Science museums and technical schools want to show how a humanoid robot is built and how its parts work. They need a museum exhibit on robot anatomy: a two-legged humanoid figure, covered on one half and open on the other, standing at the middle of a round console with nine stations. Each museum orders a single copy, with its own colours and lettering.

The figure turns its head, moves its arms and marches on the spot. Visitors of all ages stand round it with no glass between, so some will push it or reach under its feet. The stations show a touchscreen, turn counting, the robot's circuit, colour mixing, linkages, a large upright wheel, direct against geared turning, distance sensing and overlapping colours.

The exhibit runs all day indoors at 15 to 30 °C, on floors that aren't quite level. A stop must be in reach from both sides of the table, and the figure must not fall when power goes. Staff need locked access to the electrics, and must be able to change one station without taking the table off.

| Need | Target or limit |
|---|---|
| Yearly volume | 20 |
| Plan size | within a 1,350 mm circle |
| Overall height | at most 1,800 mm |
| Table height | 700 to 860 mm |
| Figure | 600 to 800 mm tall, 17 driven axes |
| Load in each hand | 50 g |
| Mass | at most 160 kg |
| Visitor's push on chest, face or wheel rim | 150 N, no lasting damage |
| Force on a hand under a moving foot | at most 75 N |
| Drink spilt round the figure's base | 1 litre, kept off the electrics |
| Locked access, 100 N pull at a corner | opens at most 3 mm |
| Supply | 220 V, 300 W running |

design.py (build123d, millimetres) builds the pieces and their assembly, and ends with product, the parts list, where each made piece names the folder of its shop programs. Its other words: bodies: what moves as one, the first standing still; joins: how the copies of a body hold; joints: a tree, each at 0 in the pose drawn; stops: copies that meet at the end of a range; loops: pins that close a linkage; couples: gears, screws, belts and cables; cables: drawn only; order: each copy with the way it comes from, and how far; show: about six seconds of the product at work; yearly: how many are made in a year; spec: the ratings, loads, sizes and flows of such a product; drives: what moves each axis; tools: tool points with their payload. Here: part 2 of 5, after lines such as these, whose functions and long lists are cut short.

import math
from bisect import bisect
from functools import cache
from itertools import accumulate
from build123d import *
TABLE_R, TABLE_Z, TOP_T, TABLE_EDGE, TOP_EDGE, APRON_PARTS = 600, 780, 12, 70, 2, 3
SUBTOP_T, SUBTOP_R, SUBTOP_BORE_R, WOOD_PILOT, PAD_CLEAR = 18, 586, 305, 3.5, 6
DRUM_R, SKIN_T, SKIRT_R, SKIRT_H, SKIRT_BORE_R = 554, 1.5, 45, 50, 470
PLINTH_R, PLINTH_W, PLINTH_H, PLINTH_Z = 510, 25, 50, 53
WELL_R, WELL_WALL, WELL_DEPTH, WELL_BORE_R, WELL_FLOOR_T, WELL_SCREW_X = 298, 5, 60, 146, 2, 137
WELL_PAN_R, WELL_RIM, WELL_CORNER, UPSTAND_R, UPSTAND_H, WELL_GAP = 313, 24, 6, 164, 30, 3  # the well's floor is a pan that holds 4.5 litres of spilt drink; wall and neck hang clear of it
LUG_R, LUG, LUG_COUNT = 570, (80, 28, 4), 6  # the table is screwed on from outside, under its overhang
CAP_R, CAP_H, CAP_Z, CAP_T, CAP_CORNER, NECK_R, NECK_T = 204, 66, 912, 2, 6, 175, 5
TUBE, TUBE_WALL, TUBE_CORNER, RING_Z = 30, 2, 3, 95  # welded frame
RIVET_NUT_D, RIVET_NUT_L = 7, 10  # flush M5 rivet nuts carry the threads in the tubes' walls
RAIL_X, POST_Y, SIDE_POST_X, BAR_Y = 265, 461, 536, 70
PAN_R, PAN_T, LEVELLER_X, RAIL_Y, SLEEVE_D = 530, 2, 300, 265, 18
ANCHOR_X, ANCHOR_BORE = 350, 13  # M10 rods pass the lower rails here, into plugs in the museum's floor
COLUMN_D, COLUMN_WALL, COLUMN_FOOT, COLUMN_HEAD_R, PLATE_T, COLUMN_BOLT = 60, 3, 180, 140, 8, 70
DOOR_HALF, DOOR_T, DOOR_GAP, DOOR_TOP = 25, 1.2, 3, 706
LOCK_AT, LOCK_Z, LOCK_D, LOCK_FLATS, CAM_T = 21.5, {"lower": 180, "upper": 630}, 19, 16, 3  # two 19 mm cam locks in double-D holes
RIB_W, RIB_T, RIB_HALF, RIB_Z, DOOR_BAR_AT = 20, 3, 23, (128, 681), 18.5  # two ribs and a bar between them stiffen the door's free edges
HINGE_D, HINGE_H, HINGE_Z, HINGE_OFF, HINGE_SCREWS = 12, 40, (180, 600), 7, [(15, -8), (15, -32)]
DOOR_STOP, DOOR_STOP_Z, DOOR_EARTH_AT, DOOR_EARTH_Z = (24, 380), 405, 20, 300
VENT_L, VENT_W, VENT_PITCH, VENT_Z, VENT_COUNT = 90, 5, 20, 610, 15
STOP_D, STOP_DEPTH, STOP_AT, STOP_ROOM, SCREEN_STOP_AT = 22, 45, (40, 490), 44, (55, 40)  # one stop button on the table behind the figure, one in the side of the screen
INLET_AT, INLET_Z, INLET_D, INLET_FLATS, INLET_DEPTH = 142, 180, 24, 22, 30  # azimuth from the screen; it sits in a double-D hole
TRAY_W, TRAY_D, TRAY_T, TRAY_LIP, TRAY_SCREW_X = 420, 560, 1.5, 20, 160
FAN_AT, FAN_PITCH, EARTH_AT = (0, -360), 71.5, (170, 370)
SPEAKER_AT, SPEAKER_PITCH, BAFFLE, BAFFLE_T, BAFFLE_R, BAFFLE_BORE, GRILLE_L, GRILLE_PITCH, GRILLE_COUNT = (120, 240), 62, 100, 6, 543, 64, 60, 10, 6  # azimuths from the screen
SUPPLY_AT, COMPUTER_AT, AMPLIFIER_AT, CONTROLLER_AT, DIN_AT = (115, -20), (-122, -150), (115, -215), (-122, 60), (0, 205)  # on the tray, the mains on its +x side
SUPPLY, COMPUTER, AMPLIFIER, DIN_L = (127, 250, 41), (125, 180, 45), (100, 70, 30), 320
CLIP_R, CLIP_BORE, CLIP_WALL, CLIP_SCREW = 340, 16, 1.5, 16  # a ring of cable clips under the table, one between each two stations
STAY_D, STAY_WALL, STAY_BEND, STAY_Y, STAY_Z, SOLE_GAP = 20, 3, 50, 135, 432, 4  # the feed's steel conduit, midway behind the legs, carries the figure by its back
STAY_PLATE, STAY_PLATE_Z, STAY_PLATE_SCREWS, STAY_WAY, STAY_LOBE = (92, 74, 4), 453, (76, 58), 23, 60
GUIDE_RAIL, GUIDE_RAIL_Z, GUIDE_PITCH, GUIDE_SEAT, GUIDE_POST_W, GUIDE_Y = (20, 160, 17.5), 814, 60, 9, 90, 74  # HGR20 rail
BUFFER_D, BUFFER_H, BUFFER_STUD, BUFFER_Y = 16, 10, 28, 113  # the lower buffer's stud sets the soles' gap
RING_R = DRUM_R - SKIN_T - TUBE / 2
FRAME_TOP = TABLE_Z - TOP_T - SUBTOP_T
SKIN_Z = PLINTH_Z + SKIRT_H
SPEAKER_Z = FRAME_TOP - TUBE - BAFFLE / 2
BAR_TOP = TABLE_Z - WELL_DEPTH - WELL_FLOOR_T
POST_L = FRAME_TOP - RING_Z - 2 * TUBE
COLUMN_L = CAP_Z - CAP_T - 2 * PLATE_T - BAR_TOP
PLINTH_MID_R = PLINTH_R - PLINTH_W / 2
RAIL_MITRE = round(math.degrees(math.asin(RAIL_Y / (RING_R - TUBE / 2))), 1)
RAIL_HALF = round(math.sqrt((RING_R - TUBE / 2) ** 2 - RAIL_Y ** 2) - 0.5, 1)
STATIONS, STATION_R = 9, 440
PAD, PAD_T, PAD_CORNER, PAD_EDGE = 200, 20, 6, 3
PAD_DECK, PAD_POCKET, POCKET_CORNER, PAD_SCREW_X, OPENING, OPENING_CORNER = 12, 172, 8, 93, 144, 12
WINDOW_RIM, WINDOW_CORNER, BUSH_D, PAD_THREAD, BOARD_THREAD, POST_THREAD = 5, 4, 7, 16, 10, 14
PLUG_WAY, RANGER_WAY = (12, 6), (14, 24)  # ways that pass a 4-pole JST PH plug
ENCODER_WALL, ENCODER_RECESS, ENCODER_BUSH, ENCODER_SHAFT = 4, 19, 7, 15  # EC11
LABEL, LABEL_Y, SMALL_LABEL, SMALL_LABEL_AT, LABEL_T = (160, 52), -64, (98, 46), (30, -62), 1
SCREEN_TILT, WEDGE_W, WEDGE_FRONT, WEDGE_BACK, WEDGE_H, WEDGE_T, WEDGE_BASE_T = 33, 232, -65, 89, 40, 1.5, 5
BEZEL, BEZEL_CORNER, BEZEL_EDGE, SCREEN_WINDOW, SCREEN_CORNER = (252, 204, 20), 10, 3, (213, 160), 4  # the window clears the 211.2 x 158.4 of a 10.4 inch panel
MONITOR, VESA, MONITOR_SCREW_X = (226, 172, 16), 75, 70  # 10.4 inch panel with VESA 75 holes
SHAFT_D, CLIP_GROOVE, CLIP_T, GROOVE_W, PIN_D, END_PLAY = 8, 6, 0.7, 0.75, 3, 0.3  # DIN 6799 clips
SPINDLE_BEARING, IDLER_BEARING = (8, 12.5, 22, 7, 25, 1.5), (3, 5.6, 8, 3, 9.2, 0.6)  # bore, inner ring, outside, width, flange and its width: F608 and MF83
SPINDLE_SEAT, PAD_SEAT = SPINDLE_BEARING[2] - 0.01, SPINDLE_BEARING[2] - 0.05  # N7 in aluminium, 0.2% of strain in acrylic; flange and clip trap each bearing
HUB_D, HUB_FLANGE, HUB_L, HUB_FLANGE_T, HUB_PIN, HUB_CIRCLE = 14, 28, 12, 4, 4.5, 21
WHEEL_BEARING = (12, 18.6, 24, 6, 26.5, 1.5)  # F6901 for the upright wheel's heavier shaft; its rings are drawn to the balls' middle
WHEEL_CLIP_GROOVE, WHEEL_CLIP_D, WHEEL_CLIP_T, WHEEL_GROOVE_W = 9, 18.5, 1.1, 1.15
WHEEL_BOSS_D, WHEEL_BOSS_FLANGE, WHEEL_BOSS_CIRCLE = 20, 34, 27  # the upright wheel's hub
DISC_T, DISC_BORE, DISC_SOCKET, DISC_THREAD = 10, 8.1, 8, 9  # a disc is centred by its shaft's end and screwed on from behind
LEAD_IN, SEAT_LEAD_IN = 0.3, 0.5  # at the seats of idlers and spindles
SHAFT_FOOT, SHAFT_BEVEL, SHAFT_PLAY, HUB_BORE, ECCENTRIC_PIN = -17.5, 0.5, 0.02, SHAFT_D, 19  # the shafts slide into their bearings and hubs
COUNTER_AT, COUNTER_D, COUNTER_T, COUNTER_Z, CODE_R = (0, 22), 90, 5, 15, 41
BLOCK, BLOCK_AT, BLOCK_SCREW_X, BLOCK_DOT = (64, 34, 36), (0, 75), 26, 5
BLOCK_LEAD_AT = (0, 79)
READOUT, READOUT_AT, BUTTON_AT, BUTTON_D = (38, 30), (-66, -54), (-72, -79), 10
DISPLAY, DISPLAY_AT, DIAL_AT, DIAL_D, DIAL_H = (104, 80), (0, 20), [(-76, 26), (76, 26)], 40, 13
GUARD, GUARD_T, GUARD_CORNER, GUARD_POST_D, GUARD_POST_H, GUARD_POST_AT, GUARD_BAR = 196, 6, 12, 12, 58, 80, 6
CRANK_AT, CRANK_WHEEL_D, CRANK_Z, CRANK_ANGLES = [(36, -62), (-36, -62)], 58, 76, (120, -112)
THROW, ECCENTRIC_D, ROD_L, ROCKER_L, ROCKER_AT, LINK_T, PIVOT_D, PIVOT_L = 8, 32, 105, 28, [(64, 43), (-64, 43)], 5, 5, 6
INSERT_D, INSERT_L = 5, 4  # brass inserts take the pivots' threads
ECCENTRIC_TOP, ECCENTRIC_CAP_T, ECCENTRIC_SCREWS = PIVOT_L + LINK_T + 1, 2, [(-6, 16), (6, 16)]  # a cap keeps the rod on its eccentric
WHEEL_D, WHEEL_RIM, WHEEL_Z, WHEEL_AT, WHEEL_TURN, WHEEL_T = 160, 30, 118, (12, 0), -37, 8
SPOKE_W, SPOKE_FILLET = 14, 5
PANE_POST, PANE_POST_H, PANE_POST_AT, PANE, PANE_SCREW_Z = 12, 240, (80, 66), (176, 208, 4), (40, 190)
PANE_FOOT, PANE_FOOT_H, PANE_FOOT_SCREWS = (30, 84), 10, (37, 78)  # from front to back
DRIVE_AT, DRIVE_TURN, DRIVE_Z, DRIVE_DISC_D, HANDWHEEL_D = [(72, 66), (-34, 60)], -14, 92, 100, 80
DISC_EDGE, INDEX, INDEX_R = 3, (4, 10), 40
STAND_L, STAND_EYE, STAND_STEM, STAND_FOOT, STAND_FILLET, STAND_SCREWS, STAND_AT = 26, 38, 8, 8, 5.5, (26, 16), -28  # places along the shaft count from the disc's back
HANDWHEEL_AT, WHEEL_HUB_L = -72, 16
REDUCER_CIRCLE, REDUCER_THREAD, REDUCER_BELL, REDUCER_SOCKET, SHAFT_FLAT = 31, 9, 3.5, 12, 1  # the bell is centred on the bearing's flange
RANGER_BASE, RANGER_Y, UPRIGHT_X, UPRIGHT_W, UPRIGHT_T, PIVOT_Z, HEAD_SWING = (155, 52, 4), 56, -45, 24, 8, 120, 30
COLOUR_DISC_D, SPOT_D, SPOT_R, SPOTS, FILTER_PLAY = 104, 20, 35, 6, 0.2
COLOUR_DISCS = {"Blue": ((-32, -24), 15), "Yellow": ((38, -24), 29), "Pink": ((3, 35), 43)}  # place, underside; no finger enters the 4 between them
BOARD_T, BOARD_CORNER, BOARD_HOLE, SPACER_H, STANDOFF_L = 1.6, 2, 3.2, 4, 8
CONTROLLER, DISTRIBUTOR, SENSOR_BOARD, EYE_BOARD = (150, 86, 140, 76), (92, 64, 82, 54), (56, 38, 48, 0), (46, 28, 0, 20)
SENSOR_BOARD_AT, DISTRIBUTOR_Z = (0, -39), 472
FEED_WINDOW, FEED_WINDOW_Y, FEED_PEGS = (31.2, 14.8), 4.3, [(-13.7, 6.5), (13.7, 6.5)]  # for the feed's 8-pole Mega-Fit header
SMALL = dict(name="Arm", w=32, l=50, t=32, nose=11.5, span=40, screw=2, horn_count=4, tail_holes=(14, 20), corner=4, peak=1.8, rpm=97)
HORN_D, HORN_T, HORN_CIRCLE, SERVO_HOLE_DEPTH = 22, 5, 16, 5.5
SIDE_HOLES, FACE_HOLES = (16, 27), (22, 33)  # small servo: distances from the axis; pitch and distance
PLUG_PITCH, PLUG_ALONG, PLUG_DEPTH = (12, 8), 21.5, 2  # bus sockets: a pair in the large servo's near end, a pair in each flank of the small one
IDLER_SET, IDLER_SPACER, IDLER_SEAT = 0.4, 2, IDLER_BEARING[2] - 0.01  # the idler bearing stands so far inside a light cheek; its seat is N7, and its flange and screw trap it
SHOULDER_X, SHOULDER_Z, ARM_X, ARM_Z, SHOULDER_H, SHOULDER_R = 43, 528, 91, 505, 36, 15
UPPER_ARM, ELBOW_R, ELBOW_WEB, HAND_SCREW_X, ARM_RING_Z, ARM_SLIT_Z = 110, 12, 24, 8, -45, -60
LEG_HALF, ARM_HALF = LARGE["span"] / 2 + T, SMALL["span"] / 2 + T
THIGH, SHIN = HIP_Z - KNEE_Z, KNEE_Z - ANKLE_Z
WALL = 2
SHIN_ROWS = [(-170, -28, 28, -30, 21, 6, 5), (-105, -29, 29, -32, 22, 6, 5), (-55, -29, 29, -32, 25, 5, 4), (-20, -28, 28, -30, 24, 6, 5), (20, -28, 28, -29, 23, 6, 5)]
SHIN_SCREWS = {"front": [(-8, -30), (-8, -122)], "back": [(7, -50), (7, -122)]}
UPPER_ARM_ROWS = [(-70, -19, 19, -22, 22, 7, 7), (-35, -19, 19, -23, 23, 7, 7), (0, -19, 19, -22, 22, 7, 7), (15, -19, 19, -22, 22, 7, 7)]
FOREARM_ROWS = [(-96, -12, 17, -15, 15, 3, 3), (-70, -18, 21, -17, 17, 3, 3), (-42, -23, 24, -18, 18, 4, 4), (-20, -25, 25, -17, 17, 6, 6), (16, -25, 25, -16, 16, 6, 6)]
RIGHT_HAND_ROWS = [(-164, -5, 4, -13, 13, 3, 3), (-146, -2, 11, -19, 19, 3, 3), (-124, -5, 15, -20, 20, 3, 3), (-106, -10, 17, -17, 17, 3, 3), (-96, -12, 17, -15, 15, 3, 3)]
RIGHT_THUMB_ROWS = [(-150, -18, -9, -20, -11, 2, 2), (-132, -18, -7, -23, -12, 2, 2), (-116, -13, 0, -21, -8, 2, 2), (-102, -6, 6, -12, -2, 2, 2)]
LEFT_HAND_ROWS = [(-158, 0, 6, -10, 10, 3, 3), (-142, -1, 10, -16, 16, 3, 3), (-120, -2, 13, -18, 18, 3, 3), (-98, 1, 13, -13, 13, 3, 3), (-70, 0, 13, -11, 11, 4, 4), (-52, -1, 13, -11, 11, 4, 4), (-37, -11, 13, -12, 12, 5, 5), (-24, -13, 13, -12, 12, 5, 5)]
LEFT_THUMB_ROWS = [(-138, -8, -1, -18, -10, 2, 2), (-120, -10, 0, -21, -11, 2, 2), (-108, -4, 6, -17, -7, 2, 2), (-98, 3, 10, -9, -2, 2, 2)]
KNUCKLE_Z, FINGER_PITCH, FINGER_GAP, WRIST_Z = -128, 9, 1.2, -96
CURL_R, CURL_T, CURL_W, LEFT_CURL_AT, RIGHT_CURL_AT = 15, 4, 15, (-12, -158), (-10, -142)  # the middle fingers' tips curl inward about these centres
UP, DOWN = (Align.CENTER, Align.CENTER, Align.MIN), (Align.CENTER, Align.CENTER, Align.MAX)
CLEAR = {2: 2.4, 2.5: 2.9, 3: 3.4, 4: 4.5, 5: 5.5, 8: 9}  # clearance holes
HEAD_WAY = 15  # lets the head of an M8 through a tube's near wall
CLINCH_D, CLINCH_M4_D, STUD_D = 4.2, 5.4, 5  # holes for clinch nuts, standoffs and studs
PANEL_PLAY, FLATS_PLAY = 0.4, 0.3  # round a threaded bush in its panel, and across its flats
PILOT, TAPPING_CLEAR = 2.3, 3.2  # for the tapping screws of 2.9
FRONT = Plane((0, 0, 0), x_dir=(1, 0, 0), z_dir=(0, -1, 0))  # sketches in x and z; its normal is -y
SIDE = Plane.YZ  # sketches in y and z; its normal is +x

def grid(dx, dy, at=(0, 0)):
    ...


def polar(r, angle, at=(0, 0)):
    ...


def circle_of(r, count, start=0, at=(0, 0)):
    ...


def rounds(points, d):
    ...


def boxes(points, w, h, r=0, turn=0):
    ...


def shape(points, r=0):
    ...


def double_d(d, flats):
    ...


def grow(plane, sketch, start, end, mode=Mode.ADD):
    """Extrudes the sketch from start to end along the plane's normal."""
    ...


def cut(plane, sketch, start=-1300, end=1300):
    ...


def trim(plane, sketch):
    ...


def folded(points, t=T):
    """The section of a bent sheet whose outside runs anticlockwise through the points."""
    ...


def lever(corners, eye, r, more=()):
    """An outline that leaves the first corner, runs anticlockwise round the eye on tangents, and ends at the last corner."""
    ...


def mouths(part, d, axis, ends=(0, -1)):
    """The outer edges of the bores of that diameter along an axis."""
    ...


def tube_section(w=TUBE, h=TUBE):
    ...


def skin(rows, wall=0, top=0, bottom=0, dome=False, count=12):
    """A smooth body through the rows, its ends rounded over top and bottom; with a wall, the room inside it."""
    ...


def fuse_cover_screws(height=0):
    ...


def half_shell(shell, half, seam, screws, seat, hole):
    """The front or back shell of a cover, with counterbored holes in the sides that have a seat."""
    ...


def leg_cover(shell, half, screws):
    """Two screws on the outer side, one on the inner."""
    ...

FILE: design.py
@cache
def shin_shell():
    with BuildPart() as p:
        add(skin(SHIN_ROWS, count=8))
        cut(Plane.XY, boxes([(0, -4.5)], 2 * LEG_HALF, 45, 5))
        with BuildSketch(SIDE):
            add(shape([(-35, 9), (-35, -100), (-24, -112), (-12, -SHIN), (12, -SHIN), (20, -90), (28, -76), (28, -30), (10, -5), (0, 9)]))
            with Locations((0, -SHIN / 2)):
                SlotCenterToCenter(SHIN, 34, rotation=90)
        extrude(amount=40, both=True, mode=Mode.INTERSECT)
        cut(FRONT, boxes([(0, -SHIN)], 2 * LEG_HALF - 1, 102, 3), 0)
        cut(FRONT, boxes([(0, -SHIN)], 2 * LEG_HALF - 1, 148, 3) + boxes([(0, 0)], 2 * LEG_HALF - 1, 62, 3), -60, 0)
        cut(SIDE, rounds([(0, 0), (0, -SHIN)], HORN_D + 1))
    return p.part


def make_shin_cover():
    return leg_cover(shin_shell(), "front", SHIN_SCREWS)


def make_shin_back_cover():
    return leg_cover(shin_shell(), "back", SHIN_SCREWS)


def upper_arm_screws(half):
    return [((-1 if half == "front" else 1) * SMALL["tail_holes"][1] / 2, -z) for z in SIDE_HOLES]


def upper_arm_cover(half):
    r = SHOULDER_R + 2
    with BuildPart() as p:
        add(skin(UPPER_ARM_ROWS, top=9, count=16))
        grow(FRONT, boxes([(0, -44)], SMALL["w"], 112, 5), -18.3, 18.3, Mode.SUBTRACT)
        cut(Plane.XY, boxes([(0, 0)], 28, 40.5, 2), -80, -10)
        cut(SIDE, boxes([(0, -PLUG_ALONG)], 15, 5, 2), 10, 30)  # for the servo's plugs
        sweep_room = lever([(-45, 22), (-45, 45), (45, 45), (45, 22)], (0, 0), r)
        for side in (1, -1):
            cut(FRONT, sweep_room, side * 18, side * 40)
    screws = upper_arm_screws(half)
    return half_shell(p.part, half, 0, [screws[:1], screws[1:]], [-SMALL["w"] / 2 - WALL, SMALL["w"] / 2 + WALL], CLEAR[2])


def make_upper_arm_cover():
    return upper_arm_cover("front")


def make_upper_arm_back_cover():
    return upper_arm_cover("back")


# ---- Forearms and hands, about the elbow's axis; drawn as for the left side, with +x outward
def hand(rows, thumb, curl_at):
    with BuildPart() as p:
        add(skin(rows, bottom=7, dome=True, count=26))
        with BuildSketch(FRONT):
            SlotArc(Pos(*curl_at) * Edge.make_circle(CURL_R, start_angle=-85, end_angle=10), CURL_T)
            with Locations(polar(CURL_R, 0, curl_at)):
                Rectangle(CURL_T - 0.5, CURL_R, align=(Align.CENTER, Align.MIN))
        extrude(amount=CURL_W / 2, both=True)
        cut(SIDE, boxes([(k * FINGER_PITCH, KNUCKLE_Z - 25) for k in (-1, 0, 1)], FINGER_GAP, 50, 0.5))
        add(skin(thumb, bottom=5, dome=True, count=16))
    return p.part


def make_left_hand():
    with BuildPart() as p:
        add(hand(LEFT_HAND_ROWS, LEFT_THUMB_ROWS, LEFT_CURL_AT))
        cut(Plane.XY, rounds(grid(2 * HAND_SCREW_X, 0), PILOT), -ELBOW_WEB, -ELBOW_WEB - 10)
    return p.part


WRIST_SCREW_Z, WRIST_SEAT, FOREARM_RECESS_Z, RECESS_D = -78, 14.5, -30, 6.5
WRIST_PLUG = (18, 20, 24)


def make_right_hand():
    with BuildPart() as p:
        add(hand(RIGHT_HAND_ROWS, RIGHT_THUMB_ROWS, RIGHT_CURL_AT))
        grow(Plane.XY, boxes([(3, 0)], *WRIST_PLUG[:2], 5), WRIST_Z, WRIST_Z + WRIST_PLUG[2])
        cut(SIDE, rounds([(0, WRIST_SCREW_Z)], PILOT), 2, 20)
        mirror(about=Plane.YZ, mode=Mode.REPLACE)
    return p.part


def make_forearm_cover():
    with BuildPart() as room:
        add(skin(FOREARM_ROWS, WALL, count=10))
        grow(Plane.XY, boxes([(0, 0)], 80, 80), WRIST_Z + WRIST_PLUG[2], -ELBOW_WEB - 10, Mode.INTERSECT)
    with BuildPart() as crease:
        grow(FRONT, boxes([(0, -32)], 44, 1.6, 0.7, turn=10), 0, 40)
        add(skin(FOREARM_ROWS, 0.8, count=10), mode=Mode.SUBTRACT)
    with BuildPart() as p:
        add(skin(FOREARM_ROWS, count=10))
        add(crease.part, mode=Mode.SUBTRACT)
        add(room.part, mode=Mode.SUBTRACT)
        cut(Plane.XY, boxes([(0, 0)], 2 * ARM_HALF + 0.6, 60), -ELBOW_WEB, 30)
        trim(SIDE, lever([(15, -16), (25, -ELBOW_WEB - 4), (25, -120), (-25, -120), (-25, -ELBOW_WEB - 4), (-15, -16)], (0, 0), 14))
        cut(SIDE, rounds([(0, 0)], HORN_D))
        cut(Plane.XY, boxes([(3, 0)], WRIST_PLUG[0] + 0.4, WRIST_PLUG[1] + 0.4, 5), WRIST_Z, WRIST_Z + WRIST_PLUG[2] + 1)
        cut(Plane.XY, rounds(grid(2 * HAND_SCREW_X, 0), PILOT), -ELBOW_WEB, -ELBOW_WEB - 11)
        cut(SIDE, rounds([(0, WRIST_SCREW_Z)], TAPPING_CLEAR), 0, 40)
        cut(SIDE, rounds([(0, WRIST_SCREW_Z)], RECESS_D), WRIST_SEAT, 40)
        cut(SIDE, rounds([(0, FOREARM_RECESS_Z)], RECESS_D), ARM_HALF + 0.5, 40)
        cut(FRONT, boxes([(-8, -42)], 15, 3, 1.4, turn=-25), 0, 40)
        mirror(about=Plane.YZ, mode=Mode.REPLACE)
    return p.part


# ---- Servos: the axis is z, the horn on top, the far end toward -y
def case_holes(servo):
    """The tapped holes of a servo's case: diameter, mouth, direction and depth."""
    w, t, d, tail = servo["w"], servo["t"], servo["screw"], servo["l"] - servo["nose"]
    holes = [(d, (x, -tail, z), (0, 1, 0), SERVO_HOLE_DEPTH) for x, z in grid(*servo["tail_holes"])]
    if servo is SMALL:
        holes += [(d, (x, -y, z), (-math.copysign(1, x), 0, 0), SERVO_HOLE_DEPTH) for x, z in grid(w, servo["tail_holes"][1]) for y in SIDE_HOLES]
        holes += [(d, (x, -FACE_HOLES[1], z), (0, 0, -math.copysign(1, z)), SERVO_HOLE_DEPTH) for x, z in grid(FACE_HOLES[0], t)]
    return [*holes, (3, (0, 0, IDLER_SET - servo["span"] / 2), (0, 0, 1), 7)]


def horn_screws(servo):
    return [(servo["screw"], (x, y, servo["span"] / 2), (0, 0, -1), HORN_T) for x, y in circle_of(HORN_CIRCLE / 2, servo["horn_count"])]


def tap(holes):
    add([Solid.make_cylinder(d / 2, depth, Plane(mouth, z_dir=way)) for d, mouth, way, depth in holes], mode=Mode.SUBTRACT)


def threads(holes):
    pitch = {2: 0.4, 2.5: 0.45, 3: 0.5, 4: 0.7, 5: 0.8}
    return [{"male": False, "d": d, "pitch": pitch[d], "from": list(mouth), "to": list(Vector(mouth) + Vector(way) * depth)} for d, mouth, way, depth in holes]


def make_servo_case(servo):
    w, l, t, top = servo["w"], servo["l"], servo["t"], servo["span"] / 2
    with BuildPart() as p:
        with BuildSketch() as s:
            with Locations((0, servo["nose"] - l / 2)):
                Rectangle(w, l)
            chamfer(s.vertices(), servo["corner"])
        extrude(amount=t / 2, both=True)
        chamfer(p.edges().group_by(Axis.Z)[-1] + p.edges().group_by(Axis.Z)[0], 0.8)
        grow(Plane.XY, rounds([(0, 0)], IDLER_BEARING[1] - 0.2), IDLER_SET - top, -t / 2)
        cut(Plane.XY, rounds([(0, 0)], HORN_D + 0.6), top - HORN_T - 0.6, top)
        cut(Plane.XY, rounds([(0, 0)], 6.1), 0, top)
        for side in (1, -1):
            x = side * w / 2
            if servo is SMALL:
                cut(SIDE, boxes(grid(0, PLUG_PITCH[1], (-PLUG_ALONG, 0)), 4.4, 7), x, x - PLUG_DEPTH * side)
            else:
                cut(FRONT, boxes([(0, side * PLUG_PITCH[0] / 2)], 12, 5), -servo["nose"], PLUG_DEPTH - servo["nose"])
            cut(SIDE, boxes([(servo["nose"] - l / 2, z) for z in (-t / 2.6, t / 2.6)], l, 0.6), x, x - 0.5 * side)  # seams of the three case parts
        tap(case_holes(servo))
    return p.part


def make_servo_horn(servo):
    top = servo["span"] / 2
    with BuildPart() as p:
        grow(Plane.XY, rounds([(0, 0)], HORN_D), top - HORN_T, top)
        chamfer(p.edges().sort_by(Axis.Z)[-1], 0.4)
        grow(Plane.XY, rounds([(0, 0)], 6), 0.1, top - HORN_T)
        cut(Plane.XY, rounds([(0, 0)], 5), top - 1.5, top)
        tap(horn_screws(servo))
    return p.part


# ---- Console
def around(azimuth, r, z):
    """A plane on the drum, its normal outward; azimuth runs from the screen toward +x."""
    x, y = polar(1, azimuth - 90)
    return Plane((r * x, r * y, z), x_dir=(-y, x, 0), z_dir=(x, y, 0))


def station(number):
    """The top of a station's pad; they are numbered clockwise from the screen."""
    return Rot(0, 0, -(number - 1) * 360 / STATIONS) * Pos(0, -STATION_R, TABLE_Z + PAD_T)


def in_plan(place, points):
    return [tuple((place * Pos(*q)).position)[:2] for q in points]


def lug_screws():
    return circle_of(LUG_R, LUG_COUNT)


def clip_place(number):
    """Under the table between a station and the next, upside down; the clip's bore lies along x."""
    return station(number + 0.5) * Pos(0, STATION_R - CLIP_R, FRAME_TOP - TABLE_Z - PAD_T) * Rot(0, 180, 0)


def clip_screws():
    return [q for k in range(1, STATIONS + 1) for q in in_plan(clip_place(k), [(0, -CLIP_SCREW)])]


def plinth_screws():
    return circle_of(PLINTH_MID_R, 6, 15)


def well_screws():
    return grid(2 * WELL_SCREW_X, 2 * BAR_Y)


def pad_screws():
    return [q for k in range(1, STATIONS + 1) for q in in_plan(station(k), grid(2 * PAD_SCREW_X, 0))]


def fan_screws():
    return grid(FAN_PITCH, FAN_PITCH, FAN_AT)


def unit_screws():
    return [*lug_holes(SUPPLY, SUPPLY_AT), *lug_holes(COMPUTER, COMPUTER_AT), *lug_holes(AMPLIFIER, AMPLIFIER_AT), *grid(DIN_L - 20, 0, DIN_AT)]


def tray_screws():
    return grid(2 * TRAY_SCREW_X, 2 * RAIL_Y)


def guide_screws(height=0):
    return [(0, height + k * GUIDE_PITCH) for k in (-1, 0, 1)]


def make_frame_ring():
    with BuildPart() as p:
        revolve(Plane.XZ * Pos(RING_R, 0) * tube_section(), axis=Axis.Z)
    return p.part


def make_table_lug():
    """About its screw, +x outward; its inner edge fits the drum."""
    with BuildPart() as p:
        with BuildSketch():
            with Locations((DRUM_R - LUG_R, 0)):
                RectangleRounded(2 * LUG[1], LUG[0], 5)
            with Locations((-LUG_R, 0)):
                Circle(DRUM_R, mode=Mode.SUBTRACT)
            Circle(CLEAR[5] / 2, mode=Mode.SUBTRACT)
        extrude(amount=LUG[2])
    return p.part


def make_plinth():
    with BuildPart() as p:
        revolve(Plane.XZ * Pos(PLINTH_MID_R, 0) * tube_section(PLINTH_W, PLINTH_H), axis=Axis.Z)
        cut(Plane.XY, rounds(plinth_screws(), RIVET_NUT_D), 0, PLINTH_H)
    return p.part


def make_post():
    with BuildPart() as p:
        grow(Plane.XY, tube_section(), 0, POST_L)
    return p.part


def make_lower_rail():
    """Along x; both ends are mitred to the ring, and the long side is -y."""
    more = TUBE * math.tan(math.radians(RAIL_MITRE))
    with BuildPart() as p:
        grow(SIDE, tube_section(), -RING_R, RING_R)
        trim(Plane.XY, shape([(-RAIL_HALF - more, -TUBE), (RAIL_HALF + more, -TUBE), (RAIL_HALF - more, TUBE), (more - RAIL_HALF, TUBE)]))
        cut(Plane.XY, rounds(grid(2 * LEVELLER_X, 0) + grid(2 * ANCHOR_X, 0), SLEEVE_D))
        cut(Plane.XY, rounds(grid(2 * TRAY_SCREW_X, 0), RIVET_NUT_D), 0, TUBE)
    return p.part


def make_upper_rail():
    with BuildPart() as p:
        grow(SIDE, tube_section(), TUBE / 2 - POST_Y, POST_Y - TUBE / 2)
    return p.part


def make_cross_bar():
    with BuildPart() as p:
        grow(SIDE, tube_section(), TUBE / 2 - RAIL_X, RAIL_X - TUBE / 2)
        cut(Plane.XY, rounds(grid(2 * COLUMN_BOLT, 0), CLEAR[8]), 0, TUBE)
        cut(Plane.XY, rounds(grid(2 * COLUMN_BOLT, 0), HEAD_WAY), -TUBE, 0)
        cut(Plane.XY, rounds(grid(2 * WELL_SCREW_X, 0), RIVET_NUT_D), 0, TUBE)
    return p.part


def make_floor_pan():
    with BuildPart() as p:
        Cylinder(PAN_R, PAN_T, align=UP)
        cut(Plane.XY, rounds(grid(2 * LEVELLER_X, 2 * RAIL_Y) + grid(2 * ANCHOR_X, 2 * RAIL_Y), 14))
        cut(Plane.XY, rounds(plinth_screws(), 16))
        cut(Plane.XY, boxes([(FAN_AT[0], FAN_AT[1] + 10 * k) for k in range(-3, 4)], 60, 7, 3))
        cut(Plane.XY, rounds(fan_screws(), CLINCH_M4_D))
        cut(Plane.XY, rounds([EARTH_AT], STUD_D))
    return p.part


def spun_pan(r, height, corner, t, bore_r=0):
    """A pan whose floor's inside lies on z = 0; sizes are outside."""
    with BuildPart() as p:
        with Locations((0, 0, -t)):
            Cylinder(r, height, align=UP)
        fillet(p.edges().sort_by(Axis.Z)[0], corner)
        offset(amount=-t, openings=p.faces().sort_by(Axis.Z)[-1])
        if bore_r:
            cut(Plane.XY, rounds([(0, 0)], 2 * bore_r))
    return p.part


def make_skirt():
    with BuildPart() as p:
        add(spun_pan(DRUM_R, SKIRT_H, SKIRT_R, SKIN_T, SKIRT_BORE_R))
        cut(Plane.XY, rounds(plinth_screws(), 7))
    return p.part


def make_well_floor():
    with BuildPart() as p:
        add(spun_pan(WELL_PAN_R, WELL_RIM, WELL_CORNER, WELL_FLOOR_T, WELL_BORE_R))
        cut(Plane.XY, rounds(well_screws(), 7))
    return p.part


def make_pedestal_cap():
    """Drawn as it is spun, upside down."""
    with BuildPart() as p:
        add(spun_pan(CAP_R, CAP_H, CAP_CORNER, CAP_T))
        cut(Plane.XY, rounds([(0, -STAY_Y)], STAY_WAY))
    return p.part


def arc_wall(r, t, height, angle):
    """A rolled wall that starts on +x and hangs down from z = 0."""
    with BuildPart() as p:
        revolve(Plane.XZ * boxes([(r - t / 2, -height / 2)], t, height), axis=Axis.Z, revolution_arc=angle)
    return p.part


SKIN_START, DOOR_ANGLE, DOOR_H = 180 + DOOR_HALF, 2 * DOOR_HALF - 0.6, DOOR_TOP - SKIN_Z - DOOR_GAP
SKIN_HOLES = [((INLET_AT - SKIN_START) % 360, FRAME_TOP - INLET_Z, double_d(INLET_D + PANEL_PLAY, INLET_FLATS + FLATS_PLAY))]  # angle, depth, outline
HINGE_NUTS = [(math.degrees(x / DRUM_R), FRAME_TOP - z - dz, rounds([(0, 0)], CLINCH_D)) for z in HINGE_Z for x, dz in HINGE_SCREWS]
GRILLE = [(azimuth - SKIN_START) % 360 + math.degrees((k - (GRILLE_COUNT - 1) / 2) * GRILLE_PITCH / DRUM_R) for azimuth in SPEAKER_AT for k in range(GRILLE_COUNT)]
DOOR_LOCKS = [(DOOR_ANGLE / 2 - LOCK_AT, DOOR_TOP - z, double_d(LOCK_D + PANEL_PLAY, LOCK_FLATS + FLATS_PLAY)) for z in LOCK_Z.values()]
DOOR_EARTH = (DOOR_ANGLE / 2 + DOOR_EARTH_AT, DOOR_TOP - DOOR_EARTH_Z, rounds([(0, 0)], STUD_D))
LINTEL_H = FRAME_TOP - DOOR_TOP - DOOR_GAP
DOOR_VENTS = [DOOR_ANGLE / 2 + math.degrees((k - (VENT_COUNT - 1) / 2) * VENT_PITCH / DRUM_R) for k in range(VENT_COUNT)]


def make_drum_skin():
    with BuildPart() as p:
        add(arc_wall(DRUM_R, SKIN_T, FRAME_TOP - SKIN_Z, 360 - 2 * DOOR_HALF))
        for angle, depth, outline in SKIN_HOLES + HINGE_NUTS:
            cut(around(angle + 90, DRUM_R, -depth), outline, -5, 5)
        for angle in GRILLE:
            cut(around(angle + 90, DRUM_R, SPEAKER_Z - FRAME_TOP), boxes([(0, 0)], VENT_W, GRILLE_L, 2), -5, 5)
    return p.part


def make_door():
    with BuildPart() as p:
        add(arc_wall(DRUM_R, DOOR_T, DOOR_H, DOOR_ANGLE))
        for angle, depth, outline in (*DOOR_LOCKS, DOOR_EARTH):
            cut(around(angle + 90, DRUM_R, -depth), outline, -5, 5)
        for angle in DOOR_VENTS:
            cut(around(angle + 90, DRUM_R, VENT_Z - DOOR_TOP), boxes([(0, 0)], VENT_W, VENT_L, 2), -5, 5)
    return p.part


def make_door_rib():
    with BuildPart() as p:
        add(arc_wall(DRUM_R - DOOR_T, RIB_W, RIB_T, 2 * RIB_HALF))
    return p.part


DOOR_BAR_L = RIB_Z[1] - RIB_Z[0] - RIB_T


def make_door_bar():
    with BuildPart() as p:
        Box(RIB_W, RIB_T, DOOR_BAR_L, align=UP)
    return p.part


def make_lintel():  # closes the drum over the door, so that the shut door can't be lifted off its pins
    with BuildPart() as p:
        add(arc_wall(DRUM_R, SKIN_T, LINTEL_H, 2 * DOOR_HALF))
    return p.part


def make_baffle():
    with BuildPart() as p:
        grow(Plane.XY, boxes([(0, 0)], BAFFLE, BAFFLE, 5), 0, BAFFLE_T)
        cut(Plane.XY, rounds([(0, 0)], BAFFLE_BORE) + rounds(grid(SPEAKER_PITCH, SPEAKER_PITCH), 4))
    return p.part


def make_door_stop():
    with BuildPart() as p:
        grow(Plane.XY, boxes([(0, 0)], *DOOR_STOP, 3), 0, SKIN_T)
    return p.part


def make_apron():
    with BuildPart() as p:
        add(arc_wall(TABLE_R, TOP_T, TABLE_EDGE - TOP_T, 360 / APRON_PARTS))
    return p.part


WELL_WALL_H, NECK_H = WELL_DEPTH - TOP_T - WELL_GAP, CAP_Z - CAP_T - (TABLE_Z - WELL_DEPTH) - WELL_GAP


def make_well_wall():
    with BuildPart() as p:
        add(arc_wall(WELL_R + WELL_WALL, WELL_WALL, WELL_WALL_H, 360))
    return p.part


def make_upstand():  # welded tight all round inside the neck, and higher than the pan's rim: nothing runs through the floor's bore onto the electrics
    with BuildPart() as p:
        add(arc_wall(UPSTAND_R, WELL_FLOOR_T, UPSTAND_H, 360))
    return p.part


def make_pedestal_neck():
    with BuildPart() as p:
        add(arc_wall(NECK_R, NECK_T, NECK_H, 360))
    return p.part


def table_ring(r, bore_r, t):
    with BuildPart() as p:
        with BuildSketch():
            Circle(r)
            Circle(bore_r, mode=Mode.SUBTRACT)
            with PolarLocations(STATION_R, STATIONS, -90):
                RectangleRounded(OPENING, OPENING, OPENING_CORNER, mode=Mode.SUBTRACT)
        extrude(amount=t)
        cut(Plane.XY, rounds(pad_screws(), PAD_CLEAR))
    return p.part


def make_table_top():
    with BuildPart() as p:
        add(table_ring(TABLE_R, WELL_R, TOP_T))
        cut(Plane.XY, rounds([STOP_AT], STOP_D + PANEL_PLAY))
        fillet(p.edges().group_by(Axis.Z)[-1].sort_by(SortBy.LENGTH)[-1], TOP_EDGE)
    return p.part


def make_subtop():
    with BuildPart() as p:
        add(table_ring(SUBTOP_R, SUBTOP_BORE_R, SUBTOP_T))
        cut(Plane.XY, rounds(lug_screws() + clip_screws(), WOOD_PILOT))
        cut(Plane.XY, rounds([STOP_AT], STOP_ROOM))
    return p.part


def make_column():
    with BuildPart() as p:
        with BuildSketch():
            Circle(COLUMN_D / 2)
            Circle(COLUMN_D / 2 - COLUMN_WALL, mode=Mode.SUBTRACT)
        extrude(amount=COLUMN_L)
    return p.part


def make_column_foot():
    with BuildPart() as p:
        grow(Plane.XY, boxes([(0, 0)], COLUMN_FOOT, COLUMN_FOOT, 20) + boxes([(0, BUFFER_Y - 20)], 40, 60, 8), 0, PLATE_T)
        cut(Plane.XY, rounds(grid(2 * COLUMN_BOLT, 2 * BAR_Y), 8) + rounds([(0, BUFFER_Y)], 6))
        cut(Plane.XY, rounds([(0, 0)], 12))  # vents the tube
    return p.part


def make_column_head():
    with BuildPart() as p:
        with BuildSketch():
            Circle(COLUMN_HEAD_R)
            with Locations((0, STAY_Y)):
                RectangleRounded(STAY_LOBE, STAY_LOBE, 10)
        extrude(amount=PLATE_T)
        cut(Plane.XY, rounds([(0, STAY_Y)], STAY_WAY) + rounds([(0, BUFFER_Y)], 6))
    return p.part


def make_guide_post():
    """Stands between the column's plates; it lies in x and y, and y is the height."""
    with BuildPart() as p:
        grow(Plane.XY, boxes([(0, COLUMN_L / 2)], GUIDE_POST_W, COLUMN_L), 0, PLATE_T)
        cut(Plane.XY, rounds(guide_screws(GUIDE_RAIL_Z - BAR_TOP - PLATE_T), 5))
    return p.part


def lug_holes(size, at=(0, 0)):
    """The two screws of a unit with a lug at each end."""
    return grid(size[0] + 12, 0, at)


def make_tray():
    with BuildPart() as p:
        grow(FRONT, folded([(-TRAY_W / 2, TRAY_LIP), (-TRAY_W / 2, 0), (TRAY_W / 2, 0), (TRAY_W / 2, TRAY_LIP)], TRAY_T), -TRAY_D / 2, TRAY_D / 2)
        cut(Plane.XY, rounds(tray_screws(), 6.5))
        cut(Plane.XY, rounds(unit_screws() + grid(*CONTROLLER[2:], CONTROLLER_AT), CLINCH_D))
    return p.part


def make_board(size):
    with BuildPart() as p:
        grow(Plane.XY, boxes([(0, 0)], *size[:2], BOARD_CORNER), 0, BOARD_T)
        cut(Plane.XY, rounds(grid(*size[2:]), BOARD_HOLE))
    return p.part


def make_distribution_board():
    with BuildPart() as p:
        add(make_board(DISTRIBUTOR))
        cut(Plane.XY, rounds(fuse_cover_screws(), BOARD_HOLE) + rounds(FEED_PEGS, 3))
    return p.part

# ---- Station 1: the touchscreen; z = 0 is the table
WEDGE_TOP = WEDGE_H + (WEDGE_BACK - WEDGE_FRONT) * math.tan(math.radians(SCREEN_TILT))
WEDGE_OUTLINE = [(WEDGE_BACK, 0), (WEDGE_BACK, WEDGE_TOP), (WEDGE_FRONT, WEDGE_H), (WEDGE_FRONT, 0)]
DECK = Plane((0, (WEDGE_FRONT + WEDGE_BACK) / 2, (WEDGE_H + WEDGE_TOP) / 2), x_dir=(1, 0, 0), z_dir=(0, *polar(1, 90 + SCREEN_TILT)))
DRIVER_Z = WEDGE_TOP - 102  # holes in the back wall, for air and for a driver


def make_screen_hood():
    with BuildPart() as p:
        grow(SIDE, folded(WEDGE_OUTLINE, WEDGE_T), -WEDGE_W / 2, WEDGE_W / 2)
        cut(DECK, rounds(grid(VESA, VESA), CLEAR[4]), -3, 1)
        cut(DECK, boxes([(0, 0)], 50, 30, 5), -3, 1)  # for the monitor's plugs
        cut(FRONT, boxes([(k * VESA / 4, DRIVER_Z) for k in range(-4, 5)], 9, 44, 4), -WEDGE_BACK - 1, 3 - WEDGE_BACK)
    return p.part


def make_screen_side(stop=False):
    inset = WEDGE_T + 0.1
    with BuildPart() as p:
        with BuildSketch() as s:
            add(shape(WEDGE_OUTLINE))
            offset(amount=-inset, kind=Kind.INTERSECTION)
            fillet(s.vertices().sort_by(Axis.Y)[-2:], WEDGE_T)
            with Locations(((WEDGE_FRONT + WEDGE_BACK) / 2, 2)):
                Rectangle(WEDGE_BACK - WEDGE_FRONT - 2 * inset, 4)
            if stop:
                add(rounds([SCREEN_STOP_AT], STOP_D + PANEL_PLAY), mode=Mode.SUBTRACT)
        extrude(amount=WEDGE_T)
    return p.part


def make_screen_base():
    with BuildPart() as p:
        grow(Plane.XY, boxes([(0, (WEDGE_FRONT + WEDGE_BACK) / 2)], WEDGE_W - 2 * WEDGE_T - 0.2, WEDGE_BACK - WEDGE_FRONT - 2 * WEDGE_T - 0.2, 2), 0, WEDGE_BASE_T)
        cut(Plane.XY, boxes([(0, (WEDGE_FRONT + WEDGE_BACK) / 2)], OPENING, OPENING - 24, OPENING_CORNER))
        cut(Plane.XY, rounds(grid(2 * PAD_SCREW_X, 0), 5))
    return p.part


BEZEL_POCKET, BEZEL_POCKET_AT, BEZEL_DEPTH = (MONITOR[0] + 1, MONITOR[1] + 1, 4.5), (0, -0.5), MONITOR[2] + 0.5  # the lip stays off the touch glass


def make_bezel():
    with BuildPart() as p:
        grow(Plane.XY, boxes([(0, 0)], *BEZEL[:2], BEZEL_CORNER), 0, BEZEL[2])
        fillet(p.edges().group_by(Axis.Z)[-1], BEZEL_EDGE)
        cut(Plane.XY, boxes([BEZEL_POCKET_AT], *BEZEL_POCKET), 0, BEZEL_DEPTH)
        cut(Plane.XY, boxes([(0, 0)], *SCREEN_WINDOW, SCREEN_CORNER))
        cut(FRONT, rounds(grid(2 * MONITOR_SCREW_X, 0, (0, MONITOR[2] / 2)), CLEAR[4]), -200, 0)
    return p.part


# ---- Stations 2 to 9
# The place of a level shaft has its origin on the pad under the disc's back, and its +y along the shaft
WHEEL_PLACE = Pos(*WHEEL_AT) * Rot(0, 0, WHEEL_TURN)
DRIVE_PLACES = [Pos(*at) * Rot(0, 0, DRIVE_TURN) for at in DRIVE_AT]


def stand_screws(places):
    return [q for place in places for q in in_plan(place, grid(*STAND_SCREWS, (0, STAND_AT)))]


def pane_feet():
    return [q for y in PANE_FOOT_SCREWS for q in grid(2 * PANE_POST_AT[0], 0, (0, y))]


def hub_screws(circle=HUB_CIRCLE):
    return circle_of(circle / 2, 3, 90)


def reducer_screws():
    return circle_of(REDUCER_CIRCLE / 2, 3)


def upright_screws():
    return grid(0, UPRIGHT_W - 9, (UPRIGHT_X, RANGER_Y))


def ranger_screws():
    return grid(RANGER_BASE[0] - 25, 0, (0, RANGER_Y))


def pad_work(number):
    """What goes through a pad's deck: plain holes (diameter, places), bearing seats, blind threads from below, recesses, windows (place, size)."""
    board = (3, grid(*SENSOR_BOARD[2:], SENSOR_BOARD_AT))
    behind_rim = lambda size: [v - 2 * WINDOW_RIM for v in size]
    return {
        2: dict(seats=[COUNTER_AT], holes=[(TAPPING_CLEAR, grid(2 * BLOCK_SCREW_X, 0, BLOCK_AT)), (PLUG_WAY[0], [BLOCK_LEAD_AT]), (BUTTON_D + 0.5, [BUTTON_AT])], below=board, window=(READOUT_AT, behind_rim(READOUT))),
        3: dict(),
        4: dict(holes=[(BUSH_D + 0.2, DIAL_AT)], recesses=DIAL_AT, below=board, window=(DISPLAY_AT, behind_rim(DISPLAY))),
        5: dict(seats=CRANK_AT, holes=[(CLEAR[4], grid(2 * GUARD_POST_AT, 2 * GUARD_POST_AT)), (INSERT_D, ROCKER_AT)]),
        6: dict(holes=[(CLEAR[4], stand_screws([WHEEL_PLACE]) + pane_feet())]),
        7: dict(holes=[(CLEAR[4], stand_screws(DRIVE_PLACES))]),
        8: dict(holes=[(CLEAR[4], ranger_screws())], below=board, window=((UPRIGHT_X, RANGER_Y), RANGER_WAY)),
        9: dict(seats=[at for at, _ in COLOUR_DISCS.values()]),
    }[number]


def make_pad(number):
    work = pad_work(number)
    with BuildPart() as p:
        grow(Plane.XY, boxes([(0, 0)], PAD, PAD, PAD_CORNER), -PAD_T, 0)
        fillet(p.edges().group_by(Axis.Z)[-1], PAD_EDGE)
        cut(Plane.XY, boxes([(0, 0)], PAD_POCKET, PAD_POCKET, POCKET_CORNER), -PAD_T, -PAD_DECK)
        cut(Plane.XY, rounds(grid(2 * PAD_SCREW_X, 0), 5), -PAD_T, PAD_THREAD - PAD_T)
        for d, points in work.get("holes", []):
            cut(Plane.XY, rounds(points, d))
        if "seats" in work:
            cut(Plane.XY, rounds(work["seats"], PAD_SEAT))
            chamfer(mouths(p, PAD_SEAT, Axis.Z), SEAT_LEAD_IN)
        if "recesses" in work:
            cut(Plane.XY, rounds(work["recesses"], ENCODER_RECESS), -PAD_DECK, -ENCODER_WALL)
        if "below" in work:
            cut(Plane.XY, rounds(work["below"][1], work["below"][0]), -PAD_DECK, BOARD_THREAD - PAD_DECK)
        if "window" in work:
            at, size = work["window"]
            cut(Plane.XY, boxes([at], *size, WINDOW_CORNER))
    return p.part


def make_label_plate(size):
    with BuildPart() as p:
        grow(Plane.XY, boxes([(0, 0)], *size, 2), 0, LABEL_T)
    return p.part


STAND_BACK = STAND_AT - STAND_L / 2
FLAT_END = STAND_BACK - REDUCER_BELL + 0.2


def shaft_sizes(kind):
    """Ends, the faces that the clips hold, and cross holes, along a station's shaft."""
    flange, tip = SPINDLE_BEARING[5], DISC_SOCKET - 0.5
    upright = (-PAD_DECK - flange, flange)
    level = (STAND_BACK - flange, STAND_BACK + STAND_L + flange)
    under = lambda z: z - HUB_L + HUB_PIN
    if kind in COLOUR_DISCS:
        z = COLOUR_DISCS[kind][1]
        return (SHAFT_FOOT, z + tip), upright, [under(z)]
    return {
        "Crank": ((SHAFT_FOOT, CRANK_Z + WHEEL_HUB_L), upright, [ECCENTRIC_PIN, CRANK_Z + WHEEL_HUB_L / 2]),
        "Wheel": ((level[0] - 4, tip), level, [under(0)]),
        "Drive": ((HANDWHEEL_AT - WHEEL_HUB_L / 2, tip), level, [under(0), HANDWHEEL_AT]),
        "Geared": ((STAND_BACK - REDUCER_SOCKET + 0.5, tip), level, [under(0)]),
    }[kind]


def grooves(kind):
    low, high = shaft_sizes(kind)[1]
    width = WHEEL_GROOVE_W if kind == "Wheel" else GROOVE_W
    return [(low - END_PLAY - width, low - END_PLAY), (high, high + width)]


def make_shaft(kind):
    ends, _, pins = shaft_sizes(kind)
    d, groove_d = (WHEEL_BEARING[0], WHEEL_CLIP_GROOVE) if kind == "Wheel" else (SHAFT_D, CLIP_GROOVE)
    with BuildPart() as p:
        grow(Plane.XY, rounds([(0, 0)], d - SHAFT_PLAY), *ends)
        chamfer(p.edges().filter_by(GeomType.CIRCLE), SHAFT_BEVEL)
        for groove in grooves(kind):
            cut(Plane.XY, rounds([(0, 0)], d + 2) - rounds([(0, 0)], groove_d), *groove)
        cut(SIDE, rounds([(0, z) for z in pins], PIN_D))
        if kind == "Geared":
            cut(Plane.XY, boxes([(0, SHAFT_D / 2)], SHAFT_D, 2 * SHAFT_FLAT), ends[0], FLAT_END)
    return p.part


def make_hub(d=HUB_D, flange=HUB_FLANGE, bore=HUB_BORE, circle=HUB_CIRCLE):
    """Its flange is on top, at z = 0."""
    with BuildPart() as p:
        Cylinder(flange / 2, HUB_FLANGE_T, align=DOWN)
        Cylinder(d / 2, HUB_L, align=DOWN)
        cut(Plane.XY, rounds([(0, 0)], bore) + rounds(hub_screws(circle), CLEAR[3]))
        cut(SIDE, rounds([(0, HUB_PIN - HUB_L)], PIN_D))
    return p.part


def hub_seat(bore=DISC_BORE, circle=HUB_CIRCLE):
    """The socket and the threads in a disc's back."""
    cut(Plane.XY, rounds([(0, 0)], bore), 0, DISC_SOCKET)
    cut(Plane.XY, rounds(hub_screws(circle), 3), 0, DISC_THREAD)


def make_counter_disc():
    """Metal, as the optical switch's infrared passes through coloured acrylic."""
    with BuildPart() as p:
        Cylinder(COUNTER_D / 2, COUNTER_T, align=UP)
        hub_seat()
        cut(Plane.XY, rounds([(0, CODE_R)], 4))  # the optical switch counts its turns by this hole
    return p.part


def spots():
    return circle_of(SPOT_R, SPOTS, 40)


def make_colour_disc():
    with BuildPart() as p:
        Cylinder(COLOUR_DISC_D / 2, DISC_T, align=UP)
        fillet(p.edges().sort_by(Axis.Z)[-1], DISC_EDGE)
        hub_seat()
        cut(Plane.XY, rounds(spots(), SPOT_D))
    return p.part


def make_filter():
    """Tinted clear sheet; it fills a colour disc's window flush on both faces."""
    with BuildPart() as p:
        Cylinder((SPOT_D - FILTER_PLAY) / 2, DISC_T, align=UP)
    return p.part


def index_slot():
    return boxes([(0, -INDEX_R)], *INDEX, 1.9)


def make_drive_disc():
    with BuildPart() as p:
        Cylinder(DRIVE_DISC_D / 2, DISC_T, align=UP)
        fillet(p.edges().sort_by(Axis.Z)[-1], DISC_EDGE)
        hub_seat()
        cut(Plane.XY, index_slot())
    return p.part


def make_upright_wheel():
    """Metal, as visitors lean on its free rim."""
    with BuildPart() as p:
        with BuildSketch() as s:
            Circle(WHEEL_D / 2)
            Circle(WHEEL_D / 2 - WHEEL_RIM, mode=Mode.SUBTRACT)
            Circle(WHEEL_BOSS_FLANGE / 2 + 2)
            with PolarLocations(WHEEL_D / 4 - 5, 3, 90):
                Rectangle(WHEEL_D / 2 - 20, SPOKE_W)
            fillet([v for flank in s.edges().filter_by(GeomType.LINE) for v in flank.vertices()], SPOKE_FILLET)
        extrude(amount=WHEEL_T)
        hub_seat(WHEEL_BEARING[0] + 0.1, WHEEL_BOSS_CIRCLE)
    return p.part


def stand_outline(height):
    with BuildSketch() as s:
        with Locations((-height, 0)):
            Rectangle(STAND_FOOT, STAND_EYE, align=(Align.MIN, Align.CENTER))
        Rectangle(height, STAND_STEM, align=(Align.MAX, Align.CENTER))
        Circle(STAND_EYE / 2)
        fillet([v for v in s.vertices() if abs(abs(v.Y) - STAND_STEM / 2) < 0.01], STAND_FILLET)
    return s.sketch


def stand_window(height):
    """Parts the stem into two posts, between the fillets."""
    low, high = STAND_FOOT + STAND_FILLET + 0.5 - height, -STAND_EYE / 2 - STAND_FILLET
    return boxes([((low + high) / 2, 0)], high - low, STAND_L - 2 * STAND_STEM, 4.5)


def make_stand(height, reducer=False, seat=SPINDLE_SEAT):
    """About its bore, which holds both bearings in line; the foot is toward -x, the back toward +z."""
    with BuildPart() as p:
        grow(Plane.XY, stand_outline(height), -STAND_L / 2, STAND_L / 2)
        cut(FRONT, stand_window(height))
        cut(Plane.XY, rounds([(0, 0)], seat))
        chamfer(mouths(p, seat, Axis.Z), SEAT_LEAD_IN)
        cut(SIDE, rounds(grid(*STAND_SCREWS), 4), -height, STAND_FOOT - height)
        if reducer:
            cut(Plane.XY, rounds(reducer_screws(), 3), STAND_L / 2 - REDUCER_THREAD, STAND_L / 2)
    return p.part


def make_sensor_block():
    w, d, h = BLOCK
    with BuildPart() as p:
        grow(Plane.XY, boxes([(0, 0)], w, d, 2), 0, h)
        fillet(p.edges().group_by(Axis.Z)[-1], 1.5)
        cut(Plane.XY, boxes([(0, 0)], 2 * BLOCK_SCREW_X - 10, d - 2 * WALL, 2), 0, h - 3)
        cut(Plane.XY, rounds([(0, COUNTER_AT[1] - BLOCK_AT[1])], COUNTER_D + 4), COUNTER_Z - 1.5, COUNTER_Z + COUNTER_T + 1.5)
        cut(Plane.XY, rounds(grid(2 * BLOCK_SCREW_X, 0), PILOT), 0, 10)
        cut(Plane.XY, rounds([(0, 0)], BLOCK_DOT), h - 1, h)
    return p.part


def make_dial():
    with BuildPart() as p:
        Cylinder(DIAL_D / 2, 4, align=UP)
        with Locations((0, 0, 4)):
            Cone(DIAL_D / 2, 6, DIAL_H - 4, align=UP)
        cut(Plane.XY, rounds([(0, 0)], 15), 0, 3.5)  # over the encoder's nut
        cut(Plane.XY, rounds([(0, 0)], 6.1) - boxes([(0, 3.05)], 8, 3), 0, ENCODER_SHAFT - ENCODER_WALL - 1)  # a 6 mm shaft with a flat
    return p.part


def make_guard_post():
    with BuildPart() as p:
        Cylinder(GUARD_POST_D / 2, GUARD_POST_H, align=UP)
        for z in (0, GUARD_POST_H - POST_THREAD):
            cut(Plane.XY, rounds([(0, 0)], 4), z, z + POST_THREAD)
    return p.part


def make_guard_plate():
    with BuildPart() as p:
        grow(Plane.XY, boxes([(0, 0)], GUARD, GUARD, GUARD_CORNER), 0, GUARD_T)
        cut(Plane.XY, rounds(grid(2 * GUARD_POST_AT, 2 * GUARD_POST_AT), 5))
        cut(Plane.XY, rounds(CRANK_AT, SHAFT_D + 0.4))  # backs the shafts when a handle is leant on
    return p.part


def make_guard_rail():
    with BuildPart() as p:
        with BuildSketch():
            RectangleRounded(GUARD + 0.2 + 2 * GUARD_BAR, GUARD + 0.2 + 2 * GUARD_BAR, GUARD_CORNER + 0.1 + GUARD_BAR)
            RectangleRounded(GUARD + 0.2, GUARD + 0.2, GUARD_CORNER + 0.1, mode=Mode.SUBTRACT)
        extrude(amount=GUARD_BAR)
    return p.part


def make_eccentric():
    """About its shaft, the throw toward +y; z = 0 is the pad."""
    with BuildPart() as p:
        grow(Plane.XY, rounds([(0, THROW)], ECCENTRIC_D + 6), 3.5, PIVOT_L)
        grow(Plane.XY, rounds([(0, THROW)], ECCENTRIC_D), PIVOT_L, ECCENTRIC_TOP)
        grow(Plane.XY, rounds([(0, 0)], HUB_D), 3.5, ECCENTRIC_PIN + 5)
        cut(Plane.XY, rounds([(0, 0)], SHAFT_D + 0.1) + rounds(ECCENTRIC_SCREWS, PILOT))
        cut(SIDE, rounds([(0, ECCENTRIC_PIN)], PIN_D))
    return p.part


def make_eccentric_cap():
    with BuildPart() as p:
        grow(Plane.XY, rounds([(0, THROW)], ECCENTRIC_D + 6), 0, ECCENTRIC_CAP_T)
        cut(Plane.XY, rounds([(0, 0)], HUB_D + 1) + rounds(ECCENTRIC_SCREWS, TAPPING_CLEAR))
    return p.part


def make_rod():
    with BuildPart() as p:
        with BuildSketch():
            Circle(ECCENTRIC_D / 2 + 6)
            with Locations((ROD_L / 2, 0)):
                SlotCenterToCenter(ROD_L, 14)
            Circle(ECCENTRIC_D / 2 + 0.2, mode=Mode.SUBTRACT)
            with Locations((ROD_L, 0)):
                Circle(PIVOT_D / 2 + 0.1, mode=Mode.SUBTRACT)
        extrude(amount=LINK_T)
    return p.part


def make_rocker():
    with BuildPart() as p:
        with BuildSketch():
            with Locations((ROCKER_L / 2 + 7, 0)):
                SlotCenterToCenter(ROCKER_L + 14, 14)
        extrude(amount=LINK_T)
        cut(Plane.XY, rounds([(0, 0)], PIVOT_D + 0.2))
        cut(Plane.XY, rounds([(ROCKER_L, 0)], INSERT_D))
    return p.part


def make_pane_post():
    """Lies in x and y, its foot on y = 0; x is the pad's y."""
    (toe, heel), middle = PANE_FOOT, PANE_POST_AT[1]
    with BuildPart() as p:
        with BuildSketch() as s:
            with Locations((toe, 0)):
                Rectangle(heel - toe, PANE_FOOT_H, align=Align.MIN)
            with Locations((middle, 0)):
                Rectangle(PANE_POST, PANE_POST_H, align=(Align.CENTER, Align.MIN))
            fillet([v for v in s.vertices() if v.Y > 0], 2)
        extrude(amount=PANE_POST / 2, both=True)
        cut(FRONT, rounds([(x, 0) for x in PANE_FOOT_SCREWS], 4))
        cut(SIDE, rounds([(z, 0) for z in PANE_SCREW_Z], 4))
    return p.part


def pane_screws():
    return [q for z in PANE_SCREW_Z for q in grid(2 * PANE_POST_AT[0], 0, (0, z))]


def make_pane():
    with BuildPart() as p:
        grow(Plane.XY, boxes([(0, PANE_FOOT_H + 2 + PANE[1] / 2)], *PANE[:2], 3), 0, PANE[2])
        cut(Plane.XY, rounds(pane_screws(), 5))
    return p.part


def make_ranger_base():
    with BuildPart() as p:
        grow(Plane.XY, boxes([(0, RANGER_Y)], *RANGER_BASE[:2], 6), 0, RANGER_BASE[2])
        cut(Plane.XY, rounds(ranger_screws(), 4))
        cut(Plane.XY, rounds(upright_screws(), CLEAR[3]))
        cut(Plane.XY, boxes([(UPRIGHT_X, RANGER_Y)], *PLUG_WAY, 2))  # for the sensor's lead and its plug
    return p.part


STOP_R = 11  # the head's stop pin stands so far under its pivot


def make_upright():
    """Lies in x and y, its pivot at the origin."""
    low = RANGER_BASE[2] - PIVOT_Z
    with BuildPart() as p:
        grow(Plane.XY, lever([(UPRIGHT_W / 2, low), (-UPRIGHT_W / 2, low)], (0, 0), UPRIGHT_W / 2), 0, UPRIGHT_T)
        cut(Plane.XY, boxes([(0, low)], 6, 2 * (-low - 22), 2.5))
        cut(Plane.XY, rounds([(0, 0)], 4))
        cut(Plane.XY, rounds([(0, -STOP_R)], PIN_D))
        cut(FRONT, rounds(grid(UPRIGHT_W - 9, 0, (0, UPRIGHT_T / 2)), 3), -low - 11, -low)
    return p.part


RANGER_T, RANGER_SEAT, RANGE_SENSOR = 16, PIVOT_L - 0.7, (12, 8, 3)
RANGER_FACE = Plane((-7, 25, RANGER_T / 2), x_dir=(14, 22, 0), z_dir=(-22, 14, 0))


def make_ranger_head():
    """Lies in x and y about its pivot; +x is toward the visitor, and the lever hangs there."""
    with BuildPart() as p:
        grow(Plane.XY, shape([(0, 36), (-14, 14), (-14, 2), (-9, -17), (8, -17), (14, -4), (14, 13)], 3), 0, RANGER_T)
        grow(Plane.XY, shape([(2, -14), (15, -37), (21, -34), (11, -8)], 2), 0, RANGER_SEAT)
        cut(Plane.XY, rounds([(0, 0)], PIVOT_D + 0.2))
        cut(Plane.XY, rounds([(0, 0)], 11), RANGER_SEAT, RANGER_T)
        with BuildSketch():
            SlotArc(Edge.make_circle(STOP_R, start_angle=270 - HEAD_SWING, end_angle=270 + HEAD_SWING), PIN_D + 0.2)
        extrude(amount=5, mode=Mode.SUBTRACT)
        cut(RANGER_FACE, boxes([(0, 0)], RANGE_SENSOR[0] + 0.2, RANGE_SENSOR[1] + 0.2), -RANGE_SENSOR[2], 1)
        cut(RANGER_FACE, boxes([(0, 0)], PLUG_WAY[0] - 1.5, PLUG_WAY[1] - 0.5, 0.5), -40, 0)  # for the sensor's lead and its plug
    return p.part


# ---- Bought parts
def make_screw(d, length, head, height):
    """A button, pan or cap head with its socket."""
    with BuildPart() as p:
        Cylinder(head / 2, height, align=UP)
        chamfer(p.edges().sort_by(Axis.Z)[-1], height * (0.1 if height >= d else 0.55))
        cut(Plane.XY, shape(circle_of(0.34 * d, 6)), height * 0.45, height)
        Cylinder(d / 2, length, align=DOWN)
    return p.part


def make_ring(bore, d, height):
    with BuildPart() as p:
        Cylinder(d / 2, height, align=UP)
        cut(Plane.XY, rounds([(0, 0)], bore))
    return p.part


def make_pin(d, length):
    with BuildPart() as p:
        Cylinder(d / 2, length, align=UP)
        chamfer(p.edges().filter_by(GeomType.CIRCLE), d / 10)
    return p.part


def make_nut(d, flats, height):
    with BuildPart() as p:
        with BuildSketch():
            RegularPolygon(flats / 2, 6, major_radius=False)
            Circle(d / 2, mode=Mode.SUBTRACT)
        extrude(amount=height)
    return p.part


def make_insert():  # it is melted in and holds by its knurl
    with BuildPart() as p:
        Cylinder(INSERT_D / 2, INSERT_L, align=DOWN)
        cut(Plane.XY, rounds([(0, 0)], 4))
    return p.part


def make_rivet_nut():
    with BuildPart() as p:
        Cylinder(RIVET_NUT_D / 2, RIVET_NUT_L, align=DOWN)
        cut(Plane.XY, rounds([(0, 0)], 5))
    return p.part


def make_clinch_nut(d, shank, body, height):
    with BuildPart() as p:
        Cylinder(body / 2, height, align=UP)
        Cylinder(shank / 2, 0.9, align=DOWN)
        cut(Plane.XY, rounds([(0, 0)], d))
    return p.part


def make_outer_ring(sizes):
    _, inner, d, width, flange, flange_t = sizes
    with BuildPart() as p:
        Cylinder(d / 2, width, align=UP)
        grow(Plane.XY, rounds([(0, 0)], flange), width - flange_t, width)
        cut(Plane.XY, rounds([(0, 0)], inner + 0.4))
    return p.part


def make_clip(d=12, groove=CLIP_GROOVE, t=CLIP_T):
    with BuildPart() as p:
        Cylinder(d / 2, t, align=UP)
        cut(Plane.XY, rounds([(0, 0)], groove) + boxes([(-d / 3, 0)], 2 * d / 3, groove - 0.7))
    return p.part


def make_shoulder_screw():
    """Its shoulder seats on z = 0."""
    with BuildPart() as p:
        Cylinder(PIVOT_D / 2, PIVOT_L, align=UP)
        grow(Plane.XY, rounds([(0, 0)], 9), PIVOT_L, PIVOT_L + 3)
        cut(Plane.XY, shape(circle_of(1.7, 6)), PIVOT_L + 1, PIVOT_L + 3)
        Cylinder(2, INSERT_L, align=DOWN)
    return p.part


def make_handwheel(d, handle):
    """Three spokes, the rim toward +z; the hub's middle is the origin."""
    rim_r, dish = d / 2 - 3, WHEEL_HUB_L / 2 - 2
    with BuildPart() as p:
        with BuildSketch(Plane.XZ):
            with Locations((rim_r, dish)):
                RectangleRounded(6, 7, 2.2)
        revolve(axis=Axis.Z)
        Cylinder(HUB_D / 2, WHEEL_HUB_L)
        for angle in (90, 210, 330):
            grow(Plane.XY, boxes([polar(rim_r / 2, angle)], rim_r, 4, turn=angle), dish - 1, dish + 1)
        if handle:
            grow(Plane.XY, rounds([(0, rim_r)], 5), dish, dish + handle)
        cut(Plane.XY, rounds([(0, 0)], HUB_BORE))
        cut(SIDE, rounds([(0, 0)], PIN_D), -HUB_D / 2 - 1, HUB_D / 2 + 1)
    return p.part
